**Kick-off: hexacopter camera drone with three-axis gimbal**

Two-person film crews want aerial shots from places they reach by car. We will build them a hexacopter of the 1000 mm class, 500 a year.

**What it carries.** A mirrorless camera of 0.7 kg, 132 mm wide, 84 mm high over its finder and 77 mm over its dials, with a 1/4-20 UNC tripod socket. Its 12 mm lens sees 28 degrees above and below its axis. Power comes from the crews' own flight packs: 22.2 V, 16 Ah, 180 x 74 x 65 mm, 1.95 kg.

**Flight**
- Hover for 0.28 h (17 minutes) on 80% of one pack, so on about 1,000 W.
- Take-off mass 10 kg at most; full thrust at least 1.8 times the weight.
- Take off from a mat 1.5 m square.
- Survive jolts of 2.5 g from gusts and hard landings.
- Dry weather, up to 40 °C.

**Picture**
- Pan without end, roll 35 degrees each way in flight, tilt from 10 degrees up to 100 degrees down.
- No propellers in the picture when hovering with the lens ahead, even at 10 degrees up.
- No visible shake from the propellers.

**Transport.** Taken down, with its loose parts stowed apart, it must fit a floor space of 1,200 x 400 mm. One person rigs it; only the propellers may need a tool.

**Cost.** Works cost below 3,000 euros without camera and pack.

**Our shop.** We are a small builder of camera rigs in plastic and light metal. We neither stock nor cut carbon fibre, and we can pay for small mould tools but not for large ones.

# The design

## What 17 minutes asks of the rotors

I budget 8.2 kg at take-off, or 13.4 N a rotor. The pack gives 0.8 x 22.2 x 16 = 284 Wh, so hover may take 1,000 W.

With 394 mm propellers, ideal power is 13.4^1.5 / √(2 x 1.225 x 0.122) = 90 W each, 540 W for six. At 54% overall efficiency that is 1,000 W.

The motors stand on a 450 mm radius, 450 mm apart, so the discs clear each other by 56 mm.

Full thrust is 30 N a rotor. That takes about 300 / 0.65 = 460 W at the shaft, or 0.63 N m at 7,000 rpm. The bought outrunner gives 0.45 N m steadily and 0.7 N m at peak, and drives the propeller directly.

## Choices that set the layout

| Question | Chosen | Rejected, and why |
|---|---|---|
| Propeller | 394 mm | 305 mm: 1,290 W, 13 minutes. 432 mm: only 18 mm between discs |
| Packing | arms fold level, between two plates | Fixed arms: about 1 m wide. Unplugged arms: 18 phase leads to connect each time |
| Arm roots | all in the front half | Radial hub: six roots crowd the power board and its controllers |
| Camera | under the nose | Under the centre: propellers stand 28° above the lens, inside the picture |
| Gimbal drive | direct motors | Geared servos: 0.2° of backlash shifts a 1,080-line picture about 4 lines |
| Legs | fixed, plug-in | Retracting: two more drives and their mass |
| Arm tube | phenolic, 30 x 1.5 mm | Aluminium of that size: far stiffer, but 0.38 kg heavier |

Under the nose, the propellers stand about 40° above the lens. The picture's top edge reaches 38° with the lens 10° up.

The camera and gimbal, about 2.25 kg, hang 196 mm ahead of the centre: 441 kg mm. The pack balances them 242 mm aft: 472 kg mm. Its tray slides on a boom for trim.

## An arm that folds but doesn't rattle

Front arms swing 45° forward, middle arms 103° forward and rear arms 13.5° inward. Each tube lies in saddles between 2 mm plates, on two bolts 40 mm apart. The inner bolt is the pivot. The outer one carries a knob, and its steel sleeve runs in an arc slot whose ends are the stops.

On the 500 mm rear arm, full thrust loads the outer bolt with 30 x 500 / 40 = 375 N. Aluminium bushes reach from plate to plate, so bolt preload doesn't squeeze plastic.

At the outer bolt's hole the tube keeps about 8,800 mm⁴. Stress is 30 x 460 x 14.4 / 8,800 = 23 MPa, but the hole's edge can see up to three times that, near 70 MPa, and such tube breaks at roughly 80 MPa. Its life isn't shown: the drilled root needs a fatigue test before release, and a thicker wall if it cracks. Nor is the tube stiff: at 7 GPa the motor rises 30 x 460³ / (3 x 7,000 x 13,670) = 10 mm. This is the price of phenolic and of the long rear arm.

Ten turns lower the lock bolt 7 mm, and its tip then clears the upper plate by 0.6 mm. The canopy must come off before the four forward arms fold.

## Landing on two tubes

At 10 kg and 2.5 g each leg takes 123 N, 132 mm outboard of its socket's mouth. The 20 x 1.5 mm tube sees 123 x 132 / 375 = 43 MPa. Landing tail first, on skid ends 190 mm aft of the legs, it sees more: the bending lever grows to 212 mm, and 123 x 212 / 375 = 70 MPa. Ribs between the plates take the moment at the socket.

The 18 mm skid is bent as hard beside its tee: 123 x 169 / 296 = 70 MPa. Phenolic tube breaks at roughly 80 MPa, and a leg that snaps tips the craft over with its propellers turning. Legs and skids are therefore 6061-T6 tube, which yields near 240 MPa, 3.4 times those 70 MPa. It weighs 0.13 kg more than phenolic. If one skid end takes the whole jolt, its leg sees 245 x 212 / 375 = 139 MPa, or about 150 MPa with twist, still under yield.

## Three gimbal axes, one motor

All axes share a 50 mm housing, a 0.2 N m motor (0.4 N m peak) and two 6801 bearings.

- **Roll** carries about 1.55 kg. A 5 mm balance error at 2.5 g asks 1.55 x 9.81 x 2.5 x 0.005 = 0.19 N m. The camera hangs beyond the motor's cap end, so the bearing there is loaded most: at most 38 x 87.5 / 17.5 = 190 N, against a static rating near 1 kN.
- **Tilt** carries about 1 kg: 0.12 N m on the same terms. A steel cradle side and a brass plug weigh against its motor.
- **Pan** is vertical, so gravity hardly turns it. A slip ring makes it endless.

Twelve rubber balls of 2 N/mm carry about 2.1 kg, which resonates near 17 Hz; the rotors turn near 84 Hz in hover at 9.4 kg. Four bolts catch the gimbal if the rubber tears.

## What 500 a year lets us tool

| Pieces | Material | Process and what it asks |
|---|---|---|
| Plates, tray | phenolic laminate | routed flat |
| Arms, boom | phenolic laminate | sawn tube, jig-drilled except the boom |
| Legs, skids | aluminium 6061-T6 | sawn tube, jig-drilled; legs notched |
| Pods, walls, saddles, leg sockets, tees, boxes | PA6-GF30 | moulded, with draft |
| Canopy | ABS | vacuum formed, trimmed |
| Nose rib | PA12 | sintered, no tool |
| Motor plates, damper cross, most of the cradle | aluminium 6061-T6 | laser-cut |
| Gimbal housings, caps, knobs | aluminium 6061-T6 | turned |
| Gimbal shafts, arm bushes | aluminium 7075-T6 | turned |
| Pan and yoke arms | aluminium 6061-T6 | milled |
| Cradle idler side | stainless steel 304 | laser-cut, tapped |

Cost decides the canopy: an injection tool for a part over half a metre long is the large tool we can't pay for. Cost also makes one pod shell serve above and below, 6,000 a year from one small mould. The lower shell's spare motor well gets a cap.

## Current, signals and moving leads

Full thrust draws about 6 x 460 / 0.82 / 22.2 = 150 A, through a 180 A anti-spark plug. Six bought 40 A controllers lie between the plates, with hatches above. Phase leads run inside the arms. One four-core bus passes the slip ring and the hollow shafts to the gimbal's boards.

## Building and opening it

1. Fit walls, boom and power electronics to the lower plate.
2. Lay in the finished arms, connect them, close the upper plate, and add the lock knobs, flight controller and receiver.
3. Add leg sockets and legs, then the gimbal on its posts.
4. Strap in the pack, slide the tray to balance, and fit canopy and propellers.

For service, the canopy lifts off after one thumb screw and one plug, and the controllers unplug through the hatches.

## Verdicts

| Target | Verdict |
|---|---|
| Camera fit | met: cradle 148 x 86 mm inside; 79 mm high under the video converter, beside the finder |
| 0.28 h hover | missed: 14 minutes at the tallied 9.4 kg; 17 minutes needs 8.2 kg. I see no cheap way down to that, so the buyer must say before release whether 14 minutes will do |
| 10 kg | not shown yet: 8.2 kg budgeted; a piece-by-piece tally with cables is nearer 9.4 kg, only 6% under the limit. To be weighed before release; any excess must come off the frame |
| Thrust 1.8 times weight | 2.2 at 8.2 kg, 1.95 at 9.4 kg; thrust to be tested |
| 1.5 m mat | met: 1,294 mm over the tips |
| Packed 1,200 x 400 mm | met: about 1,072 x 353 mm, with propellers, legs and canopy off |
| Rigging without tools | met: seven knobs, two leg screws; propellers need a key. Whether one person can hold the craft and plug in its legs is to be tried |
| Pan, roll, tilt | met in flight: endless; 40° each way; 15° up to 120° down |
| No propellers in view | to be tested: clear by only about 2° in level hover, if the lens's entrance pupil lies near its front; they dip in when the craft noses down |
| No visible shake | to be tested |
| 2.5 g jolts | to be tested: legs 43 MPa landing level, about 70 MPa tail first, about 150 MPa on one skid end, against a yield near 240 MPa |
| 40 °C | to be tested: gimbal drivers are estimated near 116 °C at rated current and overheat if held at peak, so the gimbal controller must be set to cut back to rated current after a time still to be measured, which the model doesn't include yet; a badly balanced camera may then sag |
| 3,000 euros | not costed; the formed canopy and shared pieces serve it, but every piece must be priced before release |

The weakest point is phenolic stiffness. I wouldn't release the frame for flight until the arms' drilled roots pass their fatigue test and their 10 mm rise is tested with the flight controller; the remedy for the rise is a stiffer laminate in the same sizes. The model doesn't have that laminate, nor the saving of about 1.2 kg that 17 minutes of hover would take.

Other trade-offs: standing on its skids, the gimbal has room for only 34° of roll. The skids show when the lens turns sideways or aft. The folding rear knob passes its leg socket by 1 mm, and the front propellers pass the canopy by about 10 mm. Both gaps are to be measured on the first craft; if either is too tight, the knob must shrink or the canopy be reshaped.

design.py (build123d, millimetres) builds the pieces and their assembly, and ends with product, the parts list, where each made piece names the folder of its shop programs. Its other words: bodies: what moves as one, the first standing still; joins: how the copies of a body hold; joints: a tree, each at 0 in the pose drawn; stops: copies that meet at the end of a range; cables: drawn only; order: each copy with the way it comes from, and how far; show: about six seconds of the product at work; yearly: how many are made in a year; spec: the ratings, loads, sizes and flows of such a product; drives: what moves each axis; tools: tool points with their payload; balances: it walks, flies, swims or balances. Part 1 of 4:

FILE: design.py
"""Folding hexacopter of the 1000 mm class with a three-axis camera gimbal. The nose points to -y."""
import functools
import math

from build123d import *


# ---- Arms
ROTOR_CIRCLE = 450
ARM_D, ARM_WALL, ARM_Z = 30, 1.5, 316
# Each row: bearing of the motor and heading of the arm (from abeam, aft positive), pivot to motor, fold.
ARMS = {"front": (-60, -40, 250, -45), "middle": (0, 23, 418, -103), "rear": (60, 76.5, 500, 13.5)}
LOCK_R, ARM_TAIL, SLOT_W = 40, 12, 6.1  # pivot to lock bolt, tube behind the pivot
BUSH_D, BUSH_BORE, BUSH_LEAD_IN, BUSH_GLAND = 8, 4.1, 0.3, (5.6, 1.4)  # the gland takes an O-ring 4 x 1
BOND_PLAY = 0.1
GUIDE, GUIDE_SEAT = (4.1, 6, 5), (6.05, 3.2)  # bonded under the O-ring; it stands out into the lower plate
SADDLE, SADDLE_T = (20, 16), 0.8
PRESS_NUT_SHANK, PRESS_NUT_HOLE, KNOB_SEAT, LOCK_TURNS = 5.4, 5.35, 5, 10
END_GAP = 0.5  # sawn ends stay clear, so that pegs and pins alone place a tube
WASHER_T = 0.8
FITTING_W, FITTING_NOSE = 12, 10
TUBE_END, KEY_X, KEY_D = -54, -73.5, 4  # from the motor axis

# ---- Pods: x runs outward from the motor axis; rows are x, half width, half height
POD_ROWS = [(-80, 13, 13), (-66, 19, 17.5), (-50, 28, 22), (-30, 35, 26), (-8, 39, 25.5), (12, 38, 22), (31, 31, 16), (44, 17, 8.5), (47, 3, 3)]
POD_WALL, POD_SPLIT, BELLY_WALL = 2.4, 0.2, 2
COLLAR_R, COLLAR_X = 17.5, -96
SCOOP_X, SCOOP_Y, SCOOP_R = -72, 16.5, 60
WELL_R, WELL_Z = 27, 3.5
WELL_NOTCH = [(-6.5, 0), (6.5, 0), (5.5, 8, 2), (-5.5, 8, 2)]  # way for the motor leads
POD_BOLTS = [(x, y) for x in (-31, 27) for y in (-19.5, 19.5)]
COLLAR_BOLTS = [(x, y) for x in (-85, -62) for y in (-19.5, 19.5)]
BOLT_SEAT = 4.5
SLEEVE_NUT_D, SLEEVE_NUT_L = 4, 2 * BOLT_SEAT - 0.5  # the sleeve ends under the washer, so that a pod screw can draw the shells together
MOTOR_PLATE_T = 3
MOTOR_BOLTS = [(12.5, 0), (0, 12.5), (-12.5, 0), (0, -12.5)]
MOTOR_D, MOTOR_H = 46, 40
PROP_D, PROP_PITCH, PROP_HUB_T, PROP_CLAMP_T = 394, 135, 6, 2  # 15.5 x 5.3 inch
PROP_BOLTS = [(-6, 0), (6, 0)]
BLADE = [(9, 15, 5, 0), (22, 19, 4.2, 0.3), (42, 31, 3.2, 0.75), (68, 38, 2.8, 1), (100, 35, 2.4, 1), (135, 29, 2, 1), (164, 22, 1.5, 1), (185, 16, 1.1, 1), (PROP_D / 2, 8, 0.8, 1)]  # radius, chord, thickness, share of the pitch angle
BLADE_ANGLES = {"front right": -80, "front left": 37, "middle right": 33, "middle left": -79, "rear right": 53, "rear left": -16}

# ---- Centre frame: outlines are the left half, as x, y, corner radius
PLATE_T = 2
BAY_H = ARM_D + 2 * SADDLE_T
FLOOR_Z, ROOF_Z = ARM_Z - BAY_H / 2, ARM_Z + BAY_H / 2
BELLY_Z, DECK_Z = FLOOR_Z - PLATE_T, ROOF_Z + PLATE_T
TAIL_Y, WALL_R, WALL_ARC, WALL_T, WALL_BOSS = 145, 68, 66, 2.5, 7
PLATE_EDGE = [(26, -302, 16), (60, -276, 40), (88, -240, 60), (116, -185, 60), (128, -135, 60), (134, -64, 6), (126, -44, 8), (98, -14, 20), (74, -6, 12), (80, 38, 70), (66, 92, 20), (60, 104, 12), (69, 130, 40), (69, TAIL_Y, 0)]
WALLS = [(0, TAIL_Y, 10), (0, TAIL_Y, 90), (0, TAIL_Y, 170), (6, 38, 0), (-6, 38, 180)]  # centre and heading
STANDOFFS = [(0, -294), (0, -190), (84, -118), (-84, -118)]
LEAD_HOLES, LEAD_HOLE_D = [(0, TAIL_Y), (0, -94), (31, 80)], 20  # the first passes both plates
HATCH, ESC_HATCH, PLUG_HATCH, PLUG_HATCH_X = [(30, -155, 8), (60, -128, 8), (60, -84, 8)], (29, 44), (28, 60), 34
POWER_BOARD_Y, POWER_BOARD, POWER_SPACER = -44, (76, 64), 5
POWER_BOLTS = [(x, y) for x in (-33, 33) for y in (-27, 27)]
POWER_PADS = {"battery": (0, 22), "module": (0, -2), "front": (29, -17), "middle": (29, 0), "rear": (29, 17)}  # middles of the pairs of pads
XT60, XT60_PITCH, XT60_PIN = (15.6, 8, 30), 7.2, 4.4  # mated, with its sheath
TERMINAL, TERMINAL_PITCH, TERMINAL_PIN, LUG_T = (10, 10, 8), 15, 5, 1.5
TERMINALS = [(pole * TERMINAL_PITCH / 2, POWER_PADS["battery"][1]) for pole in (-1, 1)]
OUTLETS, SOLDER_PLAY = [(side * POWER_PADS[kind][0], POWER_PADS[kind][1]) for kind in ARMS for side in (1, -1)], 0.1
AERIALS = {"video": [(-44, 88)], "control": [(57, 16), (57, 54)]}
ESC = (26, 55, 11)
ESC_PLACES = {"front": (15, -135), "middle": (46, -108), "rear": (33, 30)}

# ---- Canopy: rows steer a B-spline, as y, half width, height over CANOPY_BASE, fullness, depth of the cockpit's groove
CANOPY_ROWS = [(-336, 4, 3, 2.4, 0), (-332, 19, 44, 2.4, 2), (-319, 45, 61, 2.8, 5), (-275, 79, 82, 3.3, 9), (-210, 119, 95, 3.1, 10), (-135, 152, 100, 2.7, 6), (-50, 134, 104, 2.7, 1.5),
               (40, 104, 101, 2.7, 1), (130, 86, 95, 2.7, 1), (205, 66, 87, 2.7, 1), (252, 42, 80, 2.7, 0), (268, 20, 54, 2.6, 0), (273, 4, 3, 2.4, 0)]
CANOPY_BASE, CANOPY_WALL = 284, 1.1
COCKPIT_Y, COCKPIT_HALF, COCKPIT_FORE, COCKPIT_AFT, COCKPIT_RISE = -160, 64, 136, 360, 18
CANOPY_RIM = 299  # the skirt runs down with draft and doesn't tuck under
CANOPY_EDGE = [(-281.8, CANOPY_BASE, 0), (-281.8, 322, 12), (-272, 332.4, 7), (-260, 332.4, 7), (-254.5, 324, 9), (-254.5, CANOPY_BASE, 0), (-155, CANOPY_BASE, 0), (-149, 330, 30), (-112, 345, 50),
               (18, 344, 14), (10, 369.5, 6), (125, 364, 200), (190, 357, 200), (285, 357, 0)]  # seen from the side, as y, z, corner radius
POST_Y, MAST_Y, PUCK_Z, GROMMET_HOLE = 192, 9, 439, 11
GPS_LEAD, CANOPY_LIFT = (26, 4), 160
NOSE_Y, NOSE_RIB_T, NOSE_PEGS = -244, 10, (-18, 18)  # the rib that holds the nose down
NOSE_WINDOW = [(6, 4, 3), (78, 4, 2), (72, 17, 5), (54, 17, 10), (36, 35, 20), (22, 42, 20), (6, 45, 3)]

# ---- Landing gear
LEG_D, LEG_Y, LEG_LEAN = 20, -44, 29
SKID_D, SKID_X, SKID_Z, SKID_L, SKID_Y, GEAR_WALL = 18, 237, 11.5, 305, -7, 1.5
TEE_W, TEE_H, TEE_T, TEE_PITCH, TEE_SPLIT = 41, 34, 13, 42, 0.2
TEE_BOLTS, TEE_SKID_SEAT, TEE_KEY = [(-14, 14.5), (14, 14.5)], 11, 23
TEE_RIBS, TEE_WALL = (12.5, 18, TEE_KEY, 28), 2.4
LEG_RUN = (BELLY_Z - SKID_Z) / math.cos(math.radians(LEG_LEAN))
SOCKET_X = SKID_X - LEG_RUN * math.sin(math.radians(LEG_LEAN))
LEG_FOOT, LEG_STOP, SOCKET_NECK, SOCKET_MOUTH, LEG_PIN = 12, 21, 32, 55, 24  # along the leg, from the skid and from the plate
RIB_HOLES, RIB_Y, RIB_T = (-17, 10), 23, 6
SOCKET_BOLTS, SOCKET_FLANGE = [(x, y) for x in RIB_HOLES for y in (-RIB_Y, RIB_Y)], 4
LEG_BORE, NECK_D, LEG_PIN_D, LEG_NOTCH, NOTCH_PLAY = LEG_D + 0.05, 25.4, 5, 4, 0.1  # the notch is measured to the centre of its round end
LEG_PIN_HOLE = LEG_PIN_D - 0.1
LEG_COLLAR_D, LEG_COLLAR_H = 35, SOCKET_MOUTH - SOCKET_NECK
COLLAR_LUG, COLLAR_PINCH, COLLAR_END, COLLAR_SLIT = 9, 21.5, 26, 3

# ---- Battery boom
BOOM_D, BOOM_Z, BOOM_FROM, BOOM_TO = 25, 274, 30, 333
HANGERS, TRAY_CLAMPS = (42, 188), (241, 328)
CLAMP_W, CLAMP_FOOT, CLAMP_BOLT, CLAMP_LUG, CLAMP_PINCH = 8, BELLY_Z - BOOM_Z, 9, 6, 19
BATTERY, BATTERY_Y, PAD_T = (74, 180, 65), 242, 4
STRAPS = (205, 290)
BATTERY_STOP, STOP_PAD, STOP_BOLTS = (44, 20, 6), (44, 20, 2), (-18, 18)
STOP_Y = (BATTERY[1] + BATTERY_STOP[2]) / 2 + STOP_PAD[2]
PLUG_POLE, EC3 = 4.5, (24, 6, 3.5)  # half the pitch of the poles; length, waist and bullet
QS10, QS10_POLE, QS10_PIN, QS10_GRIP = (33, 16, 56), 8.5, 10, 18  # mated; the grip groove lies so far from each end
HOLDER_AT, HOLDER_T, HOLDER_BOLTS = (35, 128), 6, (-19.5, 19.5)
TRAY_Z = BOOM_Z - CLAMP_FOOT - PLATE_T

# ---- Gimbal: from the point where roll and tilt cross, y along the lens
GIMBAL_Y, GIMBAL_Z, GIMBAL_HEADING = -196, 86, -22
PAN_Y, YOKE_SHIFT, CAMERA_Y = -30, 4, -3.5  # these put the centre of mass on the pan, roll and tilt axis
PAN_FACE, ROLL_FACE, TILT_FACE = 138, 91, 85  # the motors' output faces
HOUSING_D, HOUSING_H, SHIELD_Z, CAP_Z = 50, 27, 18.5, 23
SEAT_6801, SEAT_688, JOURNAL = 20.99, 15.99, 12.01  # light press seats
SLIDING_SEAT, WAVE_H = 11.98, 0.5  # the second 6801 slides on the shaft, and a wave washer preloads the pair
SHIELD_KEY, SHIELD_SPOT, SLIP_RING_BOLTS = (315, 2.25), 4, 9  # angle, height and seat of the screw that clocks the shield; radius of the slip ring's three screws
SHAFT_OUT, SHAFT_SEAT, SHAFT_FLAT, LINK_T = 5, 6, 4.75, 4
TRAVEL = {"roll": (-45, 45), "tilt": (-125, 20)}  # from stop to stop; the controller keeps 5 degrees inside
STOP_R, STOP_PIN, STOP_SLOT = 12, (4, 8), (5, 3.5)  # a pin in the fixed link runs in an arc slot of the moving one
PIN_PRESS, YOKE_PIN_D = 0.02, 3  # the links are reamed so much under their m6 pins
STOP_PIN_HOLE, YOKE_PIN_HOLE = STOP_PIN[0] - PIN_PRESS, YOKE_PIN_D - PIN_PRESS
PLUG_WAY = 6.5  # every cable way passes a four-way plug of 1.2 pitch
HOUSING_BOLTS = [(x, y) for x in (-14.5, 14.5) for y in (-6.5, 6.5)]
HOUSING_LEAD, LEAD_Z, LEAD_BUSH, SHIELD_LEAD_R = 135, 16.7, PLUG_WAY, 16  # where the leads leave
ENCODER_D, ENCODER_BORE, ENCODER_BOLTS, ENCODER_PLUG = 41, 17.5, [(0, -16.5), (0, 16.5)], (14.6, 190)
# The Hall sensors read the axial field, which is nil in the magnet's mid-plane: they lie 2 above it, in about 18 mT
SHIELD_H, ENCODER_T, MAGNET, MAGNET_Z = 7.4, 1, (10, 16, 2), 24.5
LINK_W = 22
PAN_TOP = PAN_FACE - SHAFT_OUT
RISER_Y = -86
PAN_ARM = [(-ROLL_FACE - LINK_T, -21, 1.8), (-ROLL_FACE, -21, 1.8), (-ROLL_FACE, 29.5, 4.2), (-68, 29.5, 4), (-68, 101, 16), (PAN_Y - 15, PAN_TOP - SHAFT_SEAT, 4.2), (PAN_Y + 14, PAN_TOP - SHAFT_SEAT, 1.8),
           (PAN_Y + 14, PAN_TOP, 1.8), (-61, PAN_TOP, 26), (RISER_Y, 108, 26), (RISER_Y, 37, 4.2), (-ROLL_FACE - LINK_T, 34, 4)]
PAN_CHANNEL = [(-77, 39), (-77, 104.5), (-60, 122)]
YOKE_Y, YOKE_TUBE_D, YOKE_TUBE_HALF, YOKE_PIN_X = -120, 18, 69.5, 62.5
YOKE_IN, YOKE_OUT, ELBOW_IN, ELBOW_OUT = TILT_FACE - LINK_T, 93, 56, 80
MOTOR_ARM_END, IDLER_ARM_END = 21, 13
YOKE_CHANNEL = [(87, -30), (87, -70), (73.5, -110), (73.5, YOKE_Y)]
HUB_D, HUB_L, HUB_BOLTS, HUB_TUBE = 44, 43, [(0, -13), (0, 13)], -YOKE_Y - ROLL_FACE - SHAFT_OUT
HUB_FLAT, HUB_FLAT_L, BUS_FILTER = 20.8, 26, (30, 24, 22)
HUB_LEAD, TUBE_LEAD = 9.5, -34
CONVERTER, CONVERTER_AT = (36, 30, 7), (-46, -6)  # under the cradle's bar
CAMERA_SIDE, HDMI, HDMI_AT = -61, (6.4, 2.8, 4), (-12, -12)  # the camera's micro HDMI socket
CRADLE_X, CRADLE_LOW, CRADLE_HIGH, CRADLE_T = TILT_FACE - SHAFT_OUT, -38, 48, 6
CRADLE_BOLTS = [(s * (CRADLE_X - SHAFT_SEAT / 2), y) for s in (-1, 1) for y in (-6, 6)]
BOX, BOX_WALL, BOX_BOLTS, BOX_BOARD, BOARD_T = (40, 34, 8), 1.5, [(-14, 0), (14, 0)], (36, 30), 1.6
BOX_NOTCH = [(5, -1), (11, -1), (10.5, 4.5, 1.5), (5.5, 4.5, 1.5)]  # for the cables
PAN_BOX, ROLL_BOX, TILT_BOX, SENSOR_BOX = -46, 59, -48, 48
DAMPER_PAD, DAMPER_H, CROSS_T, MOUNT_T = (88, 62), 22, 3, 3
CORNERS = [(sx, sy) for sx in (-1, 1) for sy in (-1, 1)]
DAMPERS = [(sx * (DAMPER_PAD[0] + x), sy * (DAMPER_PAD[1] + y)) for sx, sy in CORNERS for x, y in ((7, 7), (-13, 7), (7, -13))]
CATCH_BOLTS = [(sx * 105, sy * 80) for sx, sy in CORNERS]
CATCH_HOLE, CATCH_DROP, CATCH_WASHER = 9, 6, (3.2, 12, 1)
GIMBAL_POSTS = [(88, 103), (-88, 103), (16, -88), (-16, -88)]
CROSS_Z = GIMBAL_Z + PAN_FACE
MOUNT_Z = CROSS_Z + DAMPER_H
GIMBAL_POST_D, GIMBAL_POST_H = 7, BELLY_Z - MOUNT_Z - MOUNT_T
SPARE_LEAD_D, SPARE_HEADING = 1.6, -35
TIE_W, TIE_T, TIE_HEAD, TIE_Z = 2.5, 1, (4.5, 4, 4.5), 270  # the cable tie that hangs the spare socket on a gimbal post
TIED_Y = (GIMBAL_POST_D + SPARE_LEAD_D) / 2

LEAD_IN = 0.5
PITCH = {2: 0.4, 2.5: 0.45, 3: 0.5, 4: 0.7, 6: 1}
ON_FLOOR = (Align.CENTER, Align.CENTER, Align.MIN)
HANGING = (Align.CENTER, Align.CENTER, Align.MAX)
CUT = Mode.SUBTRACT


# ---------------------------------------------------------------- drawing aids
def polar(radius, angle, about=(0, 0)):
    return about[0] + radius * math.cos(math.radians(angle)), about[1] + radius * math.sin(math.radians(angle))


def facing(point, normal, across=None):
    return Plane(origin=point, z_dir=normal, x_dir=across).location


def outline(points, plane=Plane.XY):
    """A face through corners (x, y) or (x, y, radius)."""
    edges, corners = [], []
    for before, here, after in zip(points[-1:] + points[:-1], points, points[1:] + points[:1]):
        p, radius = Vector(here[:2]), here[2] if len(here) > 2 else 0
        a, b = (Vector(before[:2]) - p).normalized(), (Vector(after[:2]) - p).normalized()
        half = math.radians(a.get_angle(b)) / 2
        back = radius / math.tan(half)
        corners.append((p + a * back, p + (a + b).normalized() * (radius / math.sin(half) - radius) if radius else None, p + b * back))
    for (start, middle, end), following in zip(corners, corners[1:] + corners[:1]):
        if middle is not None:
            edges.append(Edge.make_three_point_arc(start, middle, end))
        edges.append(Edge.make_line(end, following[0]))
    face = Face(Wire(edges))
    return plane * (face if face.normal_at().Z > 0 else -face)


def both_sides(half):
    return half + [(-x, *rest) for x, *rest in reversed(half)]


def track(points, width, plane=Plane.XY):
    """A groove of that width along straight runs."""
    with BuildSketch(plane) as groove:
        for a, b in zip(points, points[1:]):
            SlotCenterPoint(((a[0] + b[0]) / 2, (a[1] + b[1]) / 2), b, width)
    return groove.sketch


def tapped(d, depth):
    """A blind tapped hole down from the origin, with its tap drill two pitches deeper."""
    core, floor = (d - PITCH[d]) / 2, -depth - 2 * PITCH[d]
    return Solid.revolve(outline([(0, 0), (d / 2, 0), (d / 2, -depth), (core, -depth), (core, floor), (0, floor - 0.6 * core)], Plane.XZ), 360, Axis.Z)


def tapered(radius, low, high, draft=1):
    """A round boss or core pin that narrows upward; with a negative draft it widens."""
    return Solid.make_cone(radius, radius - (high - low) * math.tan(math.radians(draft)), high - low, Plane.XY.offset(low))


def lead_in(d):
    """The chamfer at the mouth of a bore that runs down from the origin."""
    return Solid.make_cone(d / 2, d / 2 + LEAD_IN, LEAD_IN, Plane.XY.offset(-LEAD_IN))


def bolt_pocket(seat):
    """Moulded room for an M2.5 bolt: it takes the cap head, or holds the nut by its flats."""
    with BuildPart() as pocket:
        with BuildSketch(Plane.XY.offset(seat)):
            RegularPolygon(2.6, 6, major_radius=False)
        extrude(amount=2)
        add(tapered(3.1, seat + 2, 30, -0.6))
        add(tapered(1.45, -1, seat, 0.6))
    return pocket.part


def blend(rows, s):
    """The row at s (0 to 1) on the cubic B-spline that the rows steer."""
    padded = [[2 * a - b for a, b in zip(rows[0], rows[1])], *rows, [2 * a - b for a, b in zip(rows[-1], rows[-2])]]
    k = min(max(int(s * (len(rows) - 1)), 0), len(rows) - 2)
    t = s * (len(rows) - 1) - k
    weights = ((1 - t) ** 3, 3 * t**3 - 6 * t * t + 4, -3 * t**3 + 3 * t * t + 3 * t + 1, t**3)
    return [sum(w * v for w, v in zip(weights, column)) / 6 for column in zip(*padded[k:k + 4])]


def pivot(kind):
    bearing, heading, reach, _ = ARMS[kind]
    return polar(-reach, heading, polar(ROTOR_CIRCLE, bearing))


def canopy_point(s, t, inset=0):
    """The skin at s from nose to tail and t from side to side, or that far under it."""
    if inset:
        normal = (canopy_point(s, t + 0.004) - canopy_point(s, t - 0.004)).cross(canopy_point(s + 0.002, t) - canopy_point(s - 0.002, t))
        return canopy_point(s, t) - normal.normalized() * inset
    y, half, high, full, groove = blend(CANOPY_ROWS, s)
    across, up = -math.cos(math.pi * t), math.sin(math.pi * t)
    reach = (abs(across) ** full + abs(up) ** full) ** (-1 / full)
    x = half * reach * across
    out = (x / COCKPIT_HALF) ** 2 + (((COCKPIT_Y - y) / COCKPIT_FORE) ** 3.2 if y < COCKPIT_Y else ((y - COCKPIT_Y) / COCKPIT_AFT) ** 2)
    cockpit = COCKPIT_RISE * math.log1p(math.exp(14 * (1 - out))) / 14 - groove * math.exp(-(((out - 1) / 0.38) ** 2))
    return Vector(x, y, CANOPY_BASE + reach * up * (high + cockpit))


def crown(y):
    """Height of the middle of the canopy's wall on the centre line."""
    return round(min((canopy_point(k / 1000, 0.5) for k in range(1000)), key=lambda p: abs(p.Y - y)).Z - CANOPY_WALL / 2, 1)


# ---- Half sections of turned pieces, as radius, height
GROMMET_H, WAIST_R = 6, 4
MAST_GRIP, MAST_NUT_ROOM, MAST_SOCKET = GROMMET_H - 1, 7, (4.5, 11)  # the nut squeezes the grommet; the stud's tip slides in the foot
POST_H, STUD_Z = crown(POST_Y) - GROMMET_H / 2 - DECK_Z, crown(MAST_Y) - MAST_GRIP / 2
MAST_FOOT_H = STUD_Z - MAST_NUT_ROOM - DECK_Z
MAST_L = PUCK_Z - 3 - (STUD_Z + 1)
CANOPY_POST = [(5, 0), (5, POST_H), (WAIST_R, POST_H), (WAIST_R, POST_H + GROMMET_H), (4.7, POST_H + GROMMET_H), (4.7, POST_H + GROMMET_H + 0.6), (3.3, POST_H + GROMMET_H + 2)]
MAST_STUD = [(1.4, -16), (2.2, -15), (2.2, -6.6), (3, -5.8), (3, -1.5), (2.3, -1.5), (2.3, 0), (WAIST_R, 0), (WAIST_R, MAST_GRIP), (6.5, MAST_GRIP), (6.5, MAST_GRIP + 1), (2.8, MAST_GRIP + 6)]
LOCK_KNOB = [(7, 0), (7, 2), (7.5, 2), (8, 2.5), (8, 8.5), (7.5, 9)]
MAST_HEAD = [(3.2, -15), (3.8, -14.4), (3.8, -4), (6, -2), (12, -2), (12, 0)]
HOUSING_OUT = [(HOUSING_D / 2 - 0.5, 0), (HOUSING_D / 2, 0.5), (HOUSING_D / 2, HOUSING_H - 0.3), (HOUSING_D / 2 - 0.3, HOUSING_H)]
HOUSING_IN = [(9, 0), (9, 1), (SEAT_6801 / 2, 1), (SEAT_6801 / 2, 5.7), (10.8, 6), (20.5, 6), (20.5, 7), (22, 7), (22, SHIELD_Z - 0.3), (22.3, SHIELD_Z), (23.1, SHIELD_Z), (23.1, CAP_Z - 0.5), (23.5, CAP_Z - 0.5), (23.5, HOUSING_H)]  # 6801 seat, stator seat, M47 x 0.75
SHIELD_OUT = [(22.77, 0), (23.07, 0.3), (23.07, CAP_Z - SHIELD_Z), (21, CAP_Z - SHIELD_Z), (21, SHIELD_H)]
SHIELD_IN = [(10.8, 0), (SEAT_6801 / 2, 0.3), (SEAT_6801 / 2, 5), (9, 5), (9, SHIELD_H)]
CAP_OUT = [(23.1, 0), (23.5, 0.4), (23.5, 3), (22.9, 3), (22.9, 4.2), (HOUSING_D / 2, 4.2), (HOUSING_D / 2, 8.3), (HOUSING_D / 2 - 1.2, 9.5)]
CAP_IN = [(21.6, 0), (21.6, 7.5), (6.25, 7.5), (6.25, 9.5)]
BADGE = [(5.9, -1.5), (6.2, -1.2), (6.2, 0), (12, 0), (12, 0.8)]
SHAFT_END = -SHAFT_OUT - SHAFT_SEAT - 5
SHAFT = [(4.5, SHAFT_END), (5, SHAFT_END + 0.5), (5, SHAFT_END + 4.8), (4.4, SHAFT_END + 4.8), (4.4, SHAFT_END + 6), (4.98, SHAFT_END + 6), (4.98, -SHAFT_OUT), (5.8, -SHAFT_OUT), (JOURNAL / 2, 0.3 - SHAFT_OUT), (JOURNAL / 2, 6), (7.25, 6), (7.25, 7),
         (10, 7), (10, 15), (7.25, 17), (7.25, SHIELD_Z - WAVE_H), (SLIDING_SEAT / 2, SHIELD_Z - WAVE_H), (SLIDING_SEAT / 2, MAGNET_Z - 0.3), (5.7, MAGNET_Z),
         (4.98, MAGNET_Z), (4.98, MAGNET_Z + MAGNET[2] - 0.3), (4.7, MAGNET_Z + MAGNET[2])]  # M10 x 0.75, link seat, two 6801 journals, rotor seat, magnet seat
SHAFT_BORE, CHANNEL_W, SLEEVE = PLUG_WAY, 6, (4.8, 6.7, 6)  # slit silicone sleeves go round a lead once its plug is through
HUB_OUT = [(HUB_D / 2 - 1, 0), (HUB_D / 2, 1), (HUB_D / 2, HUB_L - 0.4), (HUB_D / 2 - 0.4, HUB_L)]
HUB_IN = [(5, 0), (5, SHAFT_SEAT), (18.1, SHAFT_SEAT), (18.1, HUB_L - 5), (18.5, HUB_L - 5), (18.5, HUB_L)]  # M37 x 0.75
TUBE_PLUG, TUBE_PLUG_THREAD = [(6.9, -18), (7.4, -17.5), (7.4, 0)], 12
HUB_CAP = [(18.1, -4.2), (18.5, -3.8), (18.5, -1.2), (17.9, -1.2), (17.9, 0), (HUB_D / 2 + 0.5, 0), (HUB_D / 2 + 0.5, 2), (HUB_D / 2 - 0.5, 3)]
IDLER_PIN = [(2.4, -17.5), (3, -16.9), (3, -12.6), (2.3, -12.6), (2.3, -11), (3.8, -11), (3.99, -10.7), (3.99, 0.6), (5.2, 0.6), (5.2, 2.5)]  # M6, and a journal that floats in the 688 bearing


def section_of(outside, inside=None):
    """The half section of a turned piece, ready to revolve about z."""
    return outline(outside + (inside or [(0, outside[0][1]), (0, outside[-1][1])])[::-1], Plane.XZ)


# ---------------------------------------------------------------- centre frame
def wall_screws():
    return [polar(WALL_R - WALL_BOSS / 2, heading + k * WALL_ARC / 2, (x, y)) for x, y, heading in WALLS for k in (-1, 0, 1)]


def socket_screws():
    return [(side * (SOCKET_X + x), LEG_Y + y) for side in (1, -1) for x, y in SOCKET_BOLTS]


def clamp_screws(stations):
    return [(side * CLAMP_BOLT, y) for y in stations for side in (1, -1)]


def holder_screws():
    return [(HOLDER_AT[0] + x, HOLDER_AT[1]) for x in HOLDER_BOLTS]


def stop_screws():
    return [(x, BATTERY_Y + end * STOP_Y) for x in STOP_BOLTS for end in (1, -1)]


def fixed_bushes():
    return [(side * pivot(kind)[0], pivot(kind)[1]) for kind in ARMS for side in (1, -1)] + [(0, NOSE_Y)]


def plate_sketch():
    """What the two centre plates share."""
    with BuildSketch() as plate:
        add(outline(both_sides(PLATE_EDGE)))
        with Locations((0, TAIL_Y)):
            Circle(WALL_R + 1)
        with Locations(*wall_screws(), *socket_screws(), *STANDOFFS):
            Circle(1.6, mode=CUT)
        with Locations(LEAD_HOLES[0]):
            Circle(LEAD_HOLE_D / 2, mode=CUT)
    return plate.sketch


def lock_slot(kind, side):
    """Centre line of the slot in which the guide sleeve of an arm's lock bolt runs, from spread to folded."""
    _, heading, _, fold = ARMS[kind]
    play = math.copysign(math.degrees((SLOT_W - GUIDE[1]) / 2 / LOCK_R), fold)
    points = [polar(LOCK_R, heading + a, pivot(kind)) for a in (0, fold / 2, fold - play)]
    return Edge.make_three_point_arc(*[(side * x, y) for x, y in points])


def make_lower_plate():
    with BuildPart() as plate:
        with BuildSketch():
            add(plate_sketch())
            with Locations(*clamp_screws(HANGERS), *holder_screws(), *[(x, y + GIMBAL_Y) for x, y in GIMBAL_POSTS], *[(x, y + POWER_BOARD_Y) for x, y in POWER_BOLTS]):
                Circle(1.6, mode=CUT)
            with Locations(*AERIALS["video"], *AERIALS["control"]):
                Circle(3.1, mode=CUT)
            with Locations(*fixed_bushes()):
                Circle(GUIDE_SEAT[0] / 2, mode=CUT)
            with Locations(*LEAD_HOLES[1:]):
                Circle(LEAD_HOLE_D / 2, mode=CUT)
            for kind in ARMS:
                for side in (1, -1):
                    SlotArc(lock_slot(kind, side), SLOT_W, mode=CUT)
        extrude(amount=PLATE_T)
    return plate.part


def make_upper_plate():
    with BuildPart() as plate:
        with BuildSketch():
            add(plate_sketch())
            with Locations((0, POST_Y), (0, MAST_Y)):
                Circle(1.6, mode=CUT)
            add(outline(both_sides(HATCH)), mode=CUT)  # the speed controllers are cooled, unplugged and changed through the hatches
            with Locations(*[(side * ESC_PLACES["rear"][0], ESC_PLACES["rear"][1] + 10) for side in (1, -1)]):
                RectangleRounded(*ESC_HATCH, 4, mode=CUT)
            with Locations(*[(side * PLUG_HATCH_X, POWER_BOARD_Y) for side in (1, -1)]):
                RectangleRounded(*PLUG_HATCH, 6, mode=CUT)
            with Locations(*fixed_bushes()):
                Circle(BUSH_BORE / 2, mode=CUT)
            with Locations(*[lock_slot(kind, side) @ 0 for kind in ARMS for side in (1, -1)]):
                Circle(PRESS_NUT_HOLE / 2, mode=CUT)
            with Locations(*[(x, NOSE_Y) for x in NOSE_PEGS]):
                Circle(2.15, mode=CUT)
        extrude(amount=PLATE_T)
    return plate.part


def make_wall():
    with BuildPart() as wall:
        lean = BAY_H / 2 * math.tan(math.radians(0.6))
        outer, inner = WALL_R - 0.4, WALL_R - 0.4 - WALL_T
        web = outline([(inner, 0), (outer, 0), (outer - lean, BAY_H / 2), (inner + lean, BAY_H / 2)], Plane.XZ)
        revolve(web.rotate(Axis.Z, -WALL_ARC / 2), Axis.Z, WALL_ARC)
        with Locations(*[polar(WALL_R - WALL_BOSS / 2, k * WALL_ARC / 2) for k in (-1, 0, 1)]):
            add(tapered(WALL_BOSS / 2, 0, BAY_H / 2, 0.6))
            add(tapered(1.1, 1.2, BAY_H / 2, -0.55), mode=CUT)
        mirror(about=Plane.XY)
    return wall.part


def pillar(d, height):
    with BuildPart() as post:
        Cylinder(d / 2, height, align=ON_FLOOR)
        with Locations(Rot(180, 0, 0), Pos(0, 0, height)):
            add(tapped(3, 8), mode=CUT)
    return post.part


def make_standoff():
    return pillar(7, BAY_H)


def make_gimbal_post():
    return pillar(GIMBAL_POST_D, GIMBAL_POST_H)


def make_mast_foot():
    with BuildPart() as foot:
        Cylinder(5, MAST_FOOT_H, align=ON_FLOOR)
        with Locations(Rot(180, 0, 0)):
            add(tapped(3, 8), mode=CUT)
        with Locations((0, 0, MAST_FOOT_H)):
            Cylinder(MAST_SOCKET[0] / 2, MAST_SOCKET[1], align=HANGING, mode=CUT)
    return foot.part


def make_canopy_post():
    with BuildPart() as post:
        revolve(section_of(CANOPY_POST), Axis.Z)
        with Locations(Rot(180, 0, 0)):
            add(tapped(3, 8), mode=CUT)
    return post.part


def make_mast_stud():
    with BuildPart() as stud:
        revolve(section_of(MAST_STUD), Axis.Z)
        with Locations((0, 0, 1)):
            Cylinder(2.05, 10, align=ON_FLOOR, mode=CUT)
    return stud.part


def make_mast_head():
    with BuildPart() as head:
        revolve(section_of(MAST_HEAD), Axis.Z)
        with Locations((0, 0, -3)):
            Cylinder(2.05, 15, align=HANGING, mode=CUT)
    return head.part


def make_mast():
    with BuildPart() as mast:
        Cylinder(2, MAST_L, align=ON_FLOOR)
    return mast.part


@functools.cache
def canopy_body(inset=0):
    """The solid under the canopy's skin, or under its inner face."""
    sections = []
    for i in range(61):
        points = [canopy_point(i / 60, j / 44, inset) for j in range(45)]
        if i in (0, 60):
            points = [Vector(p.X, points[22].Y, p.Z) for p in points]
        points[0], points[-1] = (Vector(p.X, p.Y, CANOPY_BASE) for p in (points[0], points[-1]))
        sections.append(Wire([Edge.make_spline(points, parameters=list(range(45))), Edge.make_line(points[-1], points[0])]))
    return Solid.make_loft(sections)


def canopy_side():
    """What is kept of the formed shell, seen from the side."""
    return outline([(-350, CANOPY_BASE)] + CANOPY_EDGE + [(CANOPY_EDGE[-1][0], 430), (-350, 430)], Plane.YZ)


def make_canopy():
    with BuildPart() as canopy:
        extrude(canopy_side(), amount=170, both=True)
        split(bisect_by=Plane.XY.offset(CANOPY_RIM))
        add(canopy_body(), mode=Mode.INTERSECT, clean=False)
        add(canopy_body(CANOPY_WALL), mode=CUT, clean=False)
        with Locations((0, POST_Y, DECK_Z), (0, MAST_Y, DECK_Z)):
            Cylinder(GROMMET_HOLE / 2, 100, align=ON_FLOOR, mode=CUT)
        with Locations((*GPS_LEAD, DECK_Z)):
            Cylinder(4, 100, align=ON_FLOOR, mode=CUT)
    return canopy.part


def make_nose_rib():
    """Bonded under the canopy where the front propellers pass; it stands on the deck, on two pegs and a thumb screw."""
    with BuildPart() as rib:
        Box(160, NOSE_RIB_T, 80, align=ON_FLOOR)
        with Locations((0, -NOSE_Y, -DECK_Z - BOND_PLAY)):
            add(canopy_body(CANOPY_WALL), mode=Mode.INTERSECT)
        for side in (1, -1):
            extrude(outline([(side * x, z, r) for x, z, r in NOSE_WINDOW], Plane.XZ), amount=NOSE_RIB_T, both=True, mode=CUT)
        with Locations(*[(x, 0) for x in NOSE_PEGS]):
            add(Solid.revolve(section_of([(1.5, 0.2 - PLATE_T), (2, 0.7 - PLATE_T), (2, 0)]), 360, Axis.Z))
        Cylinder(2.5, 8, align=ON_FLOOR, mode=CUT)  # M4 heat-set insert
    return rib.part


# ---------------------------------------------------------------- arms and pods
def tube(d, wall, start, end, holes=()):
    """A tube along x, cross-drilled along z at (x, diameter)."""
    with BuildPart() as length:
        with BuildSketch(Plane.YZ.offset(start)):
            Circle(d / 2)
            Circle(d / 2 - wall, mode=CUT)
        extrude(amount=end - start)
        for x, hole in holes:
            with Locations((x, 0)):
                Cylinder(hole / 2, d + 2, mode=CUT)
    return length.part


def arm_holes(kind):
    return [(0, BUSH_D + BOND_PLAY), (LOCK_R, BUSH_D + BOND_PLAY), (ARMS[kind][2] + KEY_X, KEY_D)]


def arm_tube(kind):
    return tube(ARM_D, ARM_WALL, END_GAP - ARM_TAIL, ARMS[kind][2] + TUBE_END - END_GAP, arm_holes(kind))


def make_front_arm():
    return arm_tube("front")


def make_middle_arm():
    return arm_tube("middle")


def make_rear_arm():
    return arm_tube("rear")


def make_root_fitting():
    """Holds the two bushes and backs the tube under the saddles; the motor leads pass on either side of it."""
    with BuildPart() as fitting:
        with Locations((0, 0), (LOCK_R, 0)):
            add(tapered(BUSH_D / 2 + 2.4, 0, ARM_D / 2, 0.6))
        extrude(outline([(-ARM_TAIL - 1, -1.6), (LOCK_R, -1.6), (LOCK_R, 1.6), (-ARM_TAIL - 1, 1.6)]), amount=ARM_D / 2, taper=0.6)
        Cylinder(ARM_D / 2 - ARM_WALL - 0.15, 4 * LOCK_R, rotation=(0, 90, 0), mode=Mode.INTERSECT)
        with BuildSketch():
            with Locations((-ARM_TAIL - FITTING_NOSE / 2, 0)):
                RectangleRounded(FITTING_NOSE, FITTING_W, 1.2)
        extrude(amount=ARM_D / 2, taper=0.6)
        with Locations((0, 0), (LOCK_R, 0)):
            add(tapered((BUSH_D + BOND_PLAY) / 2, 0, ARM_D / 2, -0.6), mode=CUT)
        with Locations((-ARM_TAIL - FITTING_NOSE / 2, 0)):
            add(tapered(2.1, 0, ARM_D / 2, -0.6), mode=CUT)
        mirror(about=Plane.XY)
    return fitting.part


def make_arm_bush():
    """Reaches from plate to plate, so that a bolt's preload passes through no plastic."""
    with BuildPart() as bush:
        Cylinder(BUSH_D / 2, BAY_H, align=ON_FLOOR)
        chamfer(bush.edges().sort_by(Axis.Z)[-1], BUSH_LEAD_IN)
        Hole(BUSH_BORE / 2)
        Cylinder(BUSH_GLAND[0] / 2, GUIDE_SEAT[1] + BUSH_GLAND[1], align=ON_FLOOR, mode=CUT)
        Cylinder(GUIDE_SEAT[0] / 2, GUIDE_SEAT[1], align=ON_FLOOR, mode=CUT)
    return bush.part


def make_arm_saddle():
    """Beds the round tube on a flat plate."""
    with BuildPart() as saddle:
        with BuildSketch():
            RectangleRounded(*SADDLE, 3)
        extrude(amount=4, taper=1)
        with Locations((0, 0, BAY_H / 2)):
            Cylinder(ARM_D / 2, 2 * SADDLE[0], rotation=(0, 90, 0), mode=CUT)
        Hole((BUSH_D + BOND_PLAY) / 2)
    return saddle.part


def make_lock_knob():
    """Knurled; it is screwed up to its bolt's head with thread lock, and the two turn as a thumb screw."""
    with BuildPart() as knob:
        revolve(section_of(LOCK_KNOB), Axis.Z)
        Hole(2)
        with Locations((0, 0, KNOB_SEAT)):
            Cylinder(4, LOCK_KNOB[-1][1], align=ON_FLOOR, mode=CUT)
    return knob.part


@functools.cache
def pod_bulb(inset=0):
    """The upper half of the pod's bulb, or what lies that far under its skin; it reaches below the split."""
    sections = []
    for k in range(25):
        s = k / 24 * (1 - 0.012 * inset)
        (x, wide, high), (x2, wide2, high2) = blend(POD_ROWS, s), blend(POD_ROWS, s + 0.001)
        points = []
        for j in range(15):
            c, n = polar(1, -15 + 15 * j)
            normal = Vector(0, -wide * n, high * c).cross(Vector(x2 - x, (wide2 - wide) * c, (high2 - high) * n)).normalized()
            points.append(Vector(x, wide * c, high * n) - normal * inset)
        if k in (0, 24):
            points = [Vector(min(q.X for q in points), p.Y, p.Z) for p in points]
        sections.append(Wire([Edge.make_spline(points, parameters=list(range(15))), Edge.make_line(points[-1], points[0])]))
    return Solid.make_loft(sections)


def pod_body(inset=0):
    """The bulb with the scoop on each flank."""
    with BuildPart() as pod:
        add(pod_bulb(inset))
        with Locations((SCOOP_X, SCOOP_Y + SCOOP_R), (SCOOP_X, -SCOOP_Y - SCOOP_R)):
            add(tapered(SCOOP_R + inset - 1, -12, 30, -5), mode=CUT)
    return pod.part


def make_pod_shell():
    with BuildPart() as room:
        add(pod_body(POD_WALL))
        extrude(outline([(TUBE_END - 1, -9), (TUBE_END + 1, -9), (TUBE_END + 1.6, 25), (TUBE_END - 1.6, 25)], Plane.XZ), amount=30, both=True, mode=CUT)  # rib across the tube's end
        with Locations(*COLLAR_BOLTS):
            add(tapered(4.9, -9, 25, -1), mode=CUT)
        add(tapered(WELL_R + 2, WELL_Z, 30, -1), mode=CUT)
        roof = room.faces().sort_by(Axis.Z)[-1]
        fillet(roof.inner_wires().edges(), POD_WALL / 2)  # root of the well's wall
        with Locations(*POD_BOLTS):
            add(tapered(4.6, MOTOR_PLATE_T / 2, 30, -1), mode=CUT)
    with BuildPart() as shell:
        add(pod_body())
        with BuildSketch(Plane.YZ.offset(COLLAR_X)):
            Circle(COLLAR_R)
        extrude(amount=TUBE_END + 4 - COLLAR_X)
        split(bisect_by=Plane.XY.offset(POD_SPLIT))
        split(bisect_by=Plane(origin=(COLLAR_X + 0.1, 0, 0), z_dir=(1, 0, -0.02)))
        with Locations(*COLLAR_BOLTS):
            add(tapered(4.5, POD_SPLIT, BOLT_SEAT + 4))
        add(room.part, mode=CUT)
        with BuildSketch(Plane.YZ.offset(COLLAR_X)):  # the 30 mm arm tube's seat
            Circle(ARM_D / 2)
        extrude(amount=TUBE_END - COLLAR_X, mode=CUT)
        with BuildSketch(Plane.YZ.offset(TUBE_END)):
            Circle(ARM_D / 2 - ARM_WALL)
        extrude(amount=4, mode=CUT)
        with Locations((KEY_X, 0)):  # peg that keys the pod to the tube
            add(tapered(KEY_D / 2 - 0.1, ARM_D / 2 - 2.4, ARM_D / 2 + 1, -1))
        extrude(outline(WELL_NOTCH, Plane.YZ.offset(-WELL_R - 4)), amount=8, mode=CUT)
        add(tapered(WELL_R, 0, 30, -1), mode=CUT)
        with Locations(*POD_BOLTS, *COLLAR_BOLTS):
            add(tapered(3.1, BOLT_SEAT, 30, -0.6), mode=CUT)
            add(tapered(SLEEVE_NUT_D / 2 + 0.06, -1, BOLT_SEAT, 0.6), mode=CUT)
    return shell.part


def make_belly_cap():
    """Closes the unused lower motor well; its flange is trapped between shell and motor plate."""
    with BuildPart() as room:
        add(tapered(WELL_R - 2.1, 0, 30, 0.6))
        add(pod_bulb(BELLY_WALL), mode=Mode.INTERSECT)
        fillet(room.faces().sort_by(Axis.Z)[-1].edges(), BELLY_WALL / 2)
    with BuildPart() as cap:
        add(tapered(WELL_R - 0.2, MOTOR_PLATE_T / 2, 30, 0.6))
        add(pod_bulb(), mode=Mode.INTERSECT)
        add(tapered(WELL_R + 1.6, MOTOR_PLATE_T / 2, WELL_Z))
        add(room.part, mode=CUT)
    return cap.part


def make_motor_plate():
    with BuildPart() as plate:
        with BuildSketch() as blank:
            Circle(WELL_R + 1.6)
            for corner in POD_BOLTS:
                add(track([(0, 0), corner], 9))
            fillet([v for v in blank.vertices() if math.hypot(v.X, v.Y) < WELL_R + 2 and abs(v.Y) > 1], 2)
            Circle(4.5, mode=CUT)
            with PolarLocations(19, 4, 45):
                Circle(4.5, mode=CUT)
            with Locations(*MOTOR_BOLTS):
                Circle(1.7, mode=CUT)
            with Locations(*POD_BOLTS):
                Circle(SLEEVE_NUT_D / 2 + 0.1, mode=CUT)
        extrude(amount=MOTOR_PLATE_T)
    return plate.part


def make_propeller_clamp():
    with BuildPart() as clamp:
        with BuildSketch():
            Circle(10.5)
            Circle(2.1, mode=CUT)
            with Locations(*PROP_BOLTS):
                Circle(1.6, mode=CUT)
        extrude(amount=PROP_CLAMP_T)
    return clamp.part


# ---------------------------------------------------------------- landing gear
def socket_face():
    """The lower plate's underside, seen from the socket, whose z runs up the leg."""
    return Plane.XY.rotated((0, LEG_LEAN, 0))


def leg_socket_moulding():
    """Neck and bore are moulded with stock, and milled parallel."""
    bore, neck = LEG_D / 2 - 0.6, NECK_D / 2 + 0.2
    with BuildPart() as socket:
        revolve(section_of([(neck, -SOCKET_MOUTH), (neck + 0.25, END_GAP - SOCKET_NECK), (14.2, END_GAP - SOCKET_NECK), (14.4, -LEG_STOP), (18, 14)]), Axis.Z)
        split(bisect_by=socket_face(), keep=Keep.BOTTOM)
        with BuildSketch(socket_face()):
            with Locations((-2, 0)):
                RectangleRounded(47, 59, 8.5)
        with BuildSketch(socket_face().offset(-SOCKET_FLANGE)):
            RectangleRounded(46, 58.85, 8.3)
        loft()
        revolve(section_of([(bore + 1.2, -SOCKET_MOUTH), (bore + 0.35, 1 - SOCKET_MOUTH), (bore, -LEG_STOP), (8, -LEG_STOP), (8.1, 3 - LEG_STOP), (11.6, 3 - LEG_STOP), (15, 14)]), Axis.Z, mode=CUT)
        extrude(outline(both_sides([(1.5, -SOCKET_MOUTH - 1), (1.1, -SOCKET_NECK - 1, 1)]), Plane.YZ), amount=-NECK_D, mode=CUT)  # the slit that lets the neck close
    return socket.part


def make_leg_socket():
    with BuildPart() as socket:
        add(leg_socket_moulding())
        with Locations(socket_face()):
            with Locations(*SOCKET_BOLTS):
                Cylinder(1.6, 2 * SOCKET_FLANGE + 1, mode=CUT)
        with Locations((0, 0, -SOCKET_MOUTH)):
            Cylinder(LEG_BORE / 2, SOCKET_MOUTH - LEG_STOP, align=ON_FLOOR, mode=CUT)
            add(ring(NECK_D, LEG_COLLAR_D, LEG_COLLAR_H + END_GAP), mode=CUT)
        with Locations((0, 0, -LEG_PIN)):
            Cylinder(LEG_PIN_HOLE / 2, 40, rotation=(90, 0, 0), mode=CUT)
    return socket.part


def make_leg_rib():
    """Stands between the plates over a leg socket, so that both plates take the leg's moment edgewise."""
    with BuildPart() as rib:
        with BuildSketch():
            with Locations((sum(RIB_HOLES) / 2, 0)):
                Rectangle(RIB_HOLES[1] - RIB_HOLES[0] + 7, BAY_H)
                Circle(10, mode=CUT)
        extrude(amount=RIB_T / 2, both=True)
        with Locations(*[facing((x, end * BAY_H / 2, 0), (0, end, 0)) for x in RIB_HOLES for end in (-1, 1)]):
            add(tapped(3, 8), mode=CUT)
    return rib.part

def make_leg_collar():
    """A slit ring with its lugs toward -y; the thumb screw closes it and the socket's neck on the leg."""
    with BuildPart() as collar:
        with BuildSketch() as band:
            Circle(LEG_COLLAR_D / 2)
            add(outline(both_sides([(COLLAR_LUG, -COLLAR_END, 1), (COLLAR_LUG, 0)])))
            fillet([v for v in band.vertices() if abs(math.hypot(v.X, v.Y) - LEG_COLLAR_D / 2) < 0.01 and v.Y < -1], 2.7)
            Circle(NECK_D / 2, mode=CUT)
            Rectangle(COLLAR_SLIT, 2 * COLLAR_END, align=(Align.CENTER, Align.MAX), mode=CUT)
        extrude(amount=LEG_COLLAR_H / 2, both=True)
        with Locations(*[facing((0, 0, end * LEG_COLLAR_H / 2), (0, 0, end)) for end in (1, -1)]):
            add(lead_in(NECK_D), mode=CUT)
        with Locations(facing((0, -COLLAR_PINCH, 0), (1, 0, 0))):
            Cylinder(2.25, COLLAR_LUG + 1, align=ON_FLOOR, mode=CUT)
            Cylinder(2, COLLAR_LUG + 1, align=HANGING, mode=CUT)
    return collar.part


def make_leg():
    with BuildPart() as leg:
        add(tube(LEG_D, GEAR_WALL, LEG_FOOT + END_GAP, LEG_RUN - LEG_STOP))
        notch = track([(LEG_RUN - LEG_STOP - LEG_NOTCH, 0), (LEG_RUN, 0)], LEG_PIN_D + NOTCH_PLAY)  # straddles the socket's dowel
        extrude(notch, amount=LEG_D, both=True, mode=CUT)
        with Locations((TEE_KEY, 0)):
            Cylinder(KEY_D / 2, LEG_D + 2, rotation=(90, 0, 0), mode=CUT)
    return leg.part


def make_skid():
    return tube(SKID_D, GEAR_WALL, -SKID_L / 2, SKID_L / 2, [(LEG_Y - SKID_Y + k * TEE_PITCH, 2.7) for k in (0, 1)])


def tee_block(inset=0):
    """The tee's outside, or what lies that far under it: x along the skid, y up the leg."""
    def rim(z, less):
        less += inset
        return outline(both_sides([(TEE_W / 2 - less, less - 11.3), (TEE_W / 2 - less, 18 - 0.2 * less), (13.5 - 0.7 * less, TEE_H - less)]), Plane.XY.offset(z))
    with BuildPart() as block:
        loft([rim(TEE_SPLIT - inset, 0), rim(TEE_T - 3 - 0.4 * inset, 0.25), rim(TEE_T - inset, 2.6 - 0.5 * inset)], ruled=True)
    return block.part


def make_tee_half():
    with BuildPart() as room:
        add(tee_block(TEE_WALL))
        split(bisect_by=Plane(origin=(0, 2, 0), z_dir=(0, 1, -0.02)))
        with Locations(*TEE_BOLTS):
            add(tapered(4.7, -3, TEE_T, -1), mode=CUT)
        add(tapered(4.7, 5, TEE_T, -1), mode=CUT)
        extrude(outline([(LEG_FOOT - 2, -3), (LEG_FOOT - 0.2, -3), (LEG_FOOT, TEE_T), (LEG_FOOT - 2.2, TEE_T)], Plane.YZ), amount=TEE_W, both=True, mode=CUT)  # rib across the leg's end
        for y in TEE_RIBS:  # ribs in which the leg is bedded and bonded
            extrude(outline([(y + dy, z) for dy, z in both_sides([(TEE_WALL / 2 - 0.2, -3), (TEE_WALL / 2, TEE_T)])], Plane.YZ), amount=TEE_W, both=True, mode=CUT)
    with BuildPart() as tee:
        add(tee_block())
        split(bisect_by=Plane(origin=(0, 0, 0), z_dir=(0, *polar(1, -LEG_LEAN))).offset(0.3 - SKID_Z))  # clears the ground
        add(room.part, mode=CUT)
        Cylinder(SKID_D / 2, 2 * TEE_W, rotation=(0, 90, 0), mode=CUT)
        with Locations(facing((0, LEG_FOOT, 0), (0, 1, 0), (0, 0, -1))):
            Cylinder(LEG_D / 2, TEE_H, align=ON_FLOOR, mode=CUT)
        with Locations(*TEE_BOLTS):
            add(bolt_pocket(BOLT_SEAT), mode=CUT)
        add(bolt_pocket(TEE_SKID_SEAT), mode=CUT)
        with Locations((0, TEE_KEY)):  # peg that keys the tee to the leg
            add(tapered(KEY_D / 2 - 0.1, LEG_D / 2 - 2, TEE_T - 1, -1))
    return tee.part


def make_skid_cap():
    with BuildPart() as cap:
        revolve(outline([(0, -4), (SKID_Z, -4, 3.5), (SKID_Z, 7, 6), (SKID_D / 2 + 1.5, 14, 6), (SKID_D / 2 + 1.2, 20), (SKID_D / 2 - 0.25, 20), (SKID_D / 2 - 0.25, 0), (0, 0)], Plane.XZ), Axis.Z)
    return cap.part


# ---------------------------------------------------------------- battery boom
def make_boom():
    return tube(BOOM_D, GEAR_WALL, BOOM_FROM, BOOM_TO)


def make_boom_clamp():
    """A slit ring with its foot toward +y."""
    with BuildPart() as clamp:
        with BuildSketch() as ring:
            Circle(BOOM_D / 2 + 3.5)
            add(outline(both_sides([(CLAMP_BOLT + 3.5, 0), (CLAMP_BOLT + 3.5, CLAMP_FOOT, 1)])))
            add(outline(both_sides([(CLAMP_LUG, -CLAMP_PINCH - 3.5, 1), (CLAMP_LUG, 0)])))
            fillet([v for v in ring.vertices() if abs(math.hypot(v.X, v.Y) - BOOM_D / 2 - 3.5) < 0.01 and abs(v.Y) > 1], 2.2)
            Circle(BOOM_D / 2, mode=CUT)
            Rectangle(2.5, 2 * CLAMP_PINCH, align=(Align.CENTER, Align.MAX), mode=CUT)
        extrude(amount=CLAMP_W / 2, both=True)
        with Locations((0, 0, CLAMP_W / 2)):
            add(lead_in(BOOM_D), mode=CUT)
        with Locations(*[facing((x, CLAMP_FOOT, 0), (0, 1, 0)) for x in (-CLAMP_BOLT, CLAMP_BOLT)]):
            add(tapped(3, 8), mode=CUT)
        with Locations(facing((0, -CLAMP_PINCH, 0), (1, 0, 0))):
            Cylinder(1.6, CLAMP_LUG + 1, align=ON_FLOOR, mode=CUT)
            Cylinder(1.5, CLAMP_LUG + 1, align=HANGING, mode=CUT)
    return clamp.part


def make_battery_tray():
    with BuildPart() as tray:
        with BuildSketch():
            RectangleRounded(BATTERY[0], 2 * STOP_Y + 9, 8)
            with Locations(*[(x, y - BATTERY_Y) for x, y in clamp_screws(TRAY_CLAMPS) + stop_screws()]):
                Circle(1.6, mode=CUT)
            with Locations((0, -44), (0, 44)):
                SlotOverall(50, 26, rotation=90, mode=CUT)
        extrude(amount=PLATE_T)
    return tray.part


def make_battery_stop():
    """A lip under each end of the tray; its top edge lies at y = 0."""
    wide, high, thick = BATTERY_STOP
    with BuildPart() as lip:
        extrude(outline(both_sides([(wide / 2, -high, 6), (wide / 2, 0)])), amount=thick / 2, both=True)
        with Locations(*[facing((x, 0, 0), (0, 1, 0)) for x in STOP_BOLTS]):
            add(tapped(3, 8), mode=CUT)
    return lip.part


def make_plug_holder():
    """A stirrup in the grip groove of the battery plug's fixed half; its feet lie at y = 0."""
    wide, high, outer = QS10[0] / 2 - 0.9, QS10[1] - 1, HOLDER_BOLTS[1] + 4
    with BuildPart() as holder:
        with BuildSketch():
            add(outline(both_sides([(outer, -high - 5, 8), (outer, 0)])))
            add(outline(both_sides([(wide, -high, 7), (wide, 1)])), mode=CUT)
        extrude(amount=HOLDER_T / 2, both=True)
        with Locations(*[facing((x, 0, 0), (0, 1, 0)) for x in HOLDER_BOLTS]):
            add(tapped(3, 8), mode=CUT)
    return holder.part


# ---------------------------------------------------------------- gimbal
def damper_corner(sy):
    """The pad that carries three dampers and a catch bolt, for the corner toward sy."""
    x, y = DAMPER_PAD
    return [(px, sy * py, r) for px, py, r in [(x - 14, y - 23, 10), (x + 18, y - 23, 8), (x + 26, y + 27, 6), (x - 23, y + 18, 8)]][::sy]


def make_damper_cross():
    with BuildPart() as cross:
        with BuildSketch():
            add(outline(both_sides([(21, -64, 5), (21, -26, 4), (65, -54, 8), *damper_corner(-1), (24, 0, 14), *damper_corner(1), (65, 54, 8), (16, 27, 20)])))
            Circle(7.5, mode=CUT)
            with Locations(*DAMPERS):
                Circle(4, mode=CUT)
            with Locations(*CATCH_BOLTS):
                Circle(CATCH_HOLE / 2, mode=CUT)
            with Locations(*[(x, PAN_BOX) for x, _ in BOX_BOLTS]):
                Circle(1.25, mode=CUT)
        extrude(amount=-CROSS_T)
        with Locations(*[facing((y, x, -CROSS_T), (0, 0, -1)) for x, y in HOUSING_BOLTS]):
            CounterSinkHole(1.35, 2.85, CROSS_T, 90)
    return cross.part


def make_mount_plate():
    (rear_x, rear_y), _, (front_x, front_y), _ = GIMBAL_POSTS
    with BuildPart() as plate:
        with BuildSketch():
            add(outline(both_sides([(front_x + 8, front_y - 7, 8), (50, -80, 20), *damper_corner(-1)[1:3], (80, -24, 14), (80, 24, 14), *damper_corner(1)[1:3], (rear_x + 2, rear_y + 9, 8), (52, 86, 20)])))
            Circle(HOUSING_D / 2 + 8, mode=CUT)
            with Locations((-56, 0), (56, 0)):
                SlotOverall(84, 22, rotation=90, mode=CUT)
            with Locations(*DAMPERS):
                Circle(4, mode=CUT)
            with Locations(*CATCH_BOLTS, *GIMBAL_POSTS):
                Circle(1.6, mode=CUT)
        extrude(amount=MOUNT_T)
    return plate.part


def shield_key():
    angle, z = SHIELD_KEY
    return facing((*polar(HOUSING_D / 2, angle), z), (*polar(1, angle), 0))


def stop_arc(axis):
    """Centre line of the slot for that axis' stop pin, which stands toward -x as drawn."""
    low, high = TRAVEL[axis]
    play = math.degrees((STOP_SLOT[0] - STOP_PIN[0]) / 2 / STOP_R)
    return Edge.make_three_point_arc(*[polar(STOP_R, 180 - a) for a in (low + play, (low + high) / 2, high - play)])


def make_motor_housing():
    with BuildPart() as housing:
        revolve(section_of(HOUSING_OUT, HOUSING_IN), Axis.Z)
        with Locations(*HOUSING_BOLTS):
            Cylinder(1.25, 6, align=ON_FLOOR, mode=CUT)
        with Locations(facing((*polar(HOUSING_D / 2, HOUSING_LEAD), LEAD_Z), (*polar(1, HOUSING_LEAD), 0))):
            Cylinder(LEAD_BUSH / 2, 8, mode=CUT)
        with Locations(Pos(0, 0, SHIELD_Z) * shield_key()):
            Cylinder(1, 6, mode=CUT)
    return housing.part


def make_end_shield():
    with BuildPart() as shield:
        revolve(section_of(SHIELD_OUT, SHIELD_IN), Axis.Z)
        with Locations(*ENCODER_BOLTS):
            Hole(1)
        with Locations(polar(SHIELD_LEAD_R, HOUSING_LEAD)):
            Hole(SHAFT_BORE / 2)
        with Locations(shield_key()):
            Cylinder(1.2, SHIELD_SPOT, align=HANGING, mode=CUT)
    return shield.part


def make_motor_cap():
    with BuildPart() as cap:
        revolve(section_of(CAP_OUT, CAP_IN), Axis.Z)
        with PolarLocations(SLIP_RING_BOLTS, 3):
            Hole(1)
    return cap.part


def make_cap_plug():
    with BuildPart() as plug:
        revolve(section_of(BADGE), Axis.Z)
    return plug.part


def make_gimbal_shaft():
    with BuildPart() as shaft:
        revolve(section_of(SHAFT), Axis.Z)
        Hole(SHAFT_BORE / 2)
        with Locations((SHAFT_FLAT, 0, -SHAFT_OUT - SHAFT_SEAT / 2)):  # flat for the link's set screw
            Box(2, 10, 4, align=(Align.MIN, Align.CENTER, Align.CENTER), mode=CUT)
    return shaft.part


def make_pan_arm():
    with BuildPart() as arm:
        extrude(outline(PAN_ARM, Plane.YZ), amount=LINK_W / 2, both=True)
        fillet(arm.faces().filter_by(Plane.YZ).edges(), 1.5)
        extrude(track(PAN_CHANNEL, 10, Plane.YZ.offset(LINK_W / 2)), amount=-18, mode=CUT)  # cable way
        with Locations((0, PAN_Y, PAN_TOP)):
            Cylinder(5, SHAFT_SEAT, align=HANGING, mode=CUT)
        with Locations(facing((0, PAN_Y, PAN_TOP - SHAFT_SEAT / 2), (0, 1, 0))):
            Cylinder(1.5, 15, align=ON_FLOOR, mode=CUT)
        with Locations(facing((0, -ROLL_FACE - LINK_T, 0), (0, -1, 0), (0, 0, 1))):
            Cylinder(6.5, LINK_T, align=HANGING, mode=CUT)
            with Locations(*HOUSING_BOLTS):
                CounterSinkHole(1.35, 2.85, LINK_T, 90)
            with Locations((STOP_R, 0)):
                Cylinder(STOP_PIN_HOLE / 2, LINK_T, align=HANGING, mode=CUT)
        with Locations(*[facing((0, RISER_Y, ROLL_BOX + z), (0, 1, 0)) for z, _ in BOX_BOLTS]):
            Cylinder(1.25, 6, align=ON_FLOOR, mode=CUT)
    return arm.part
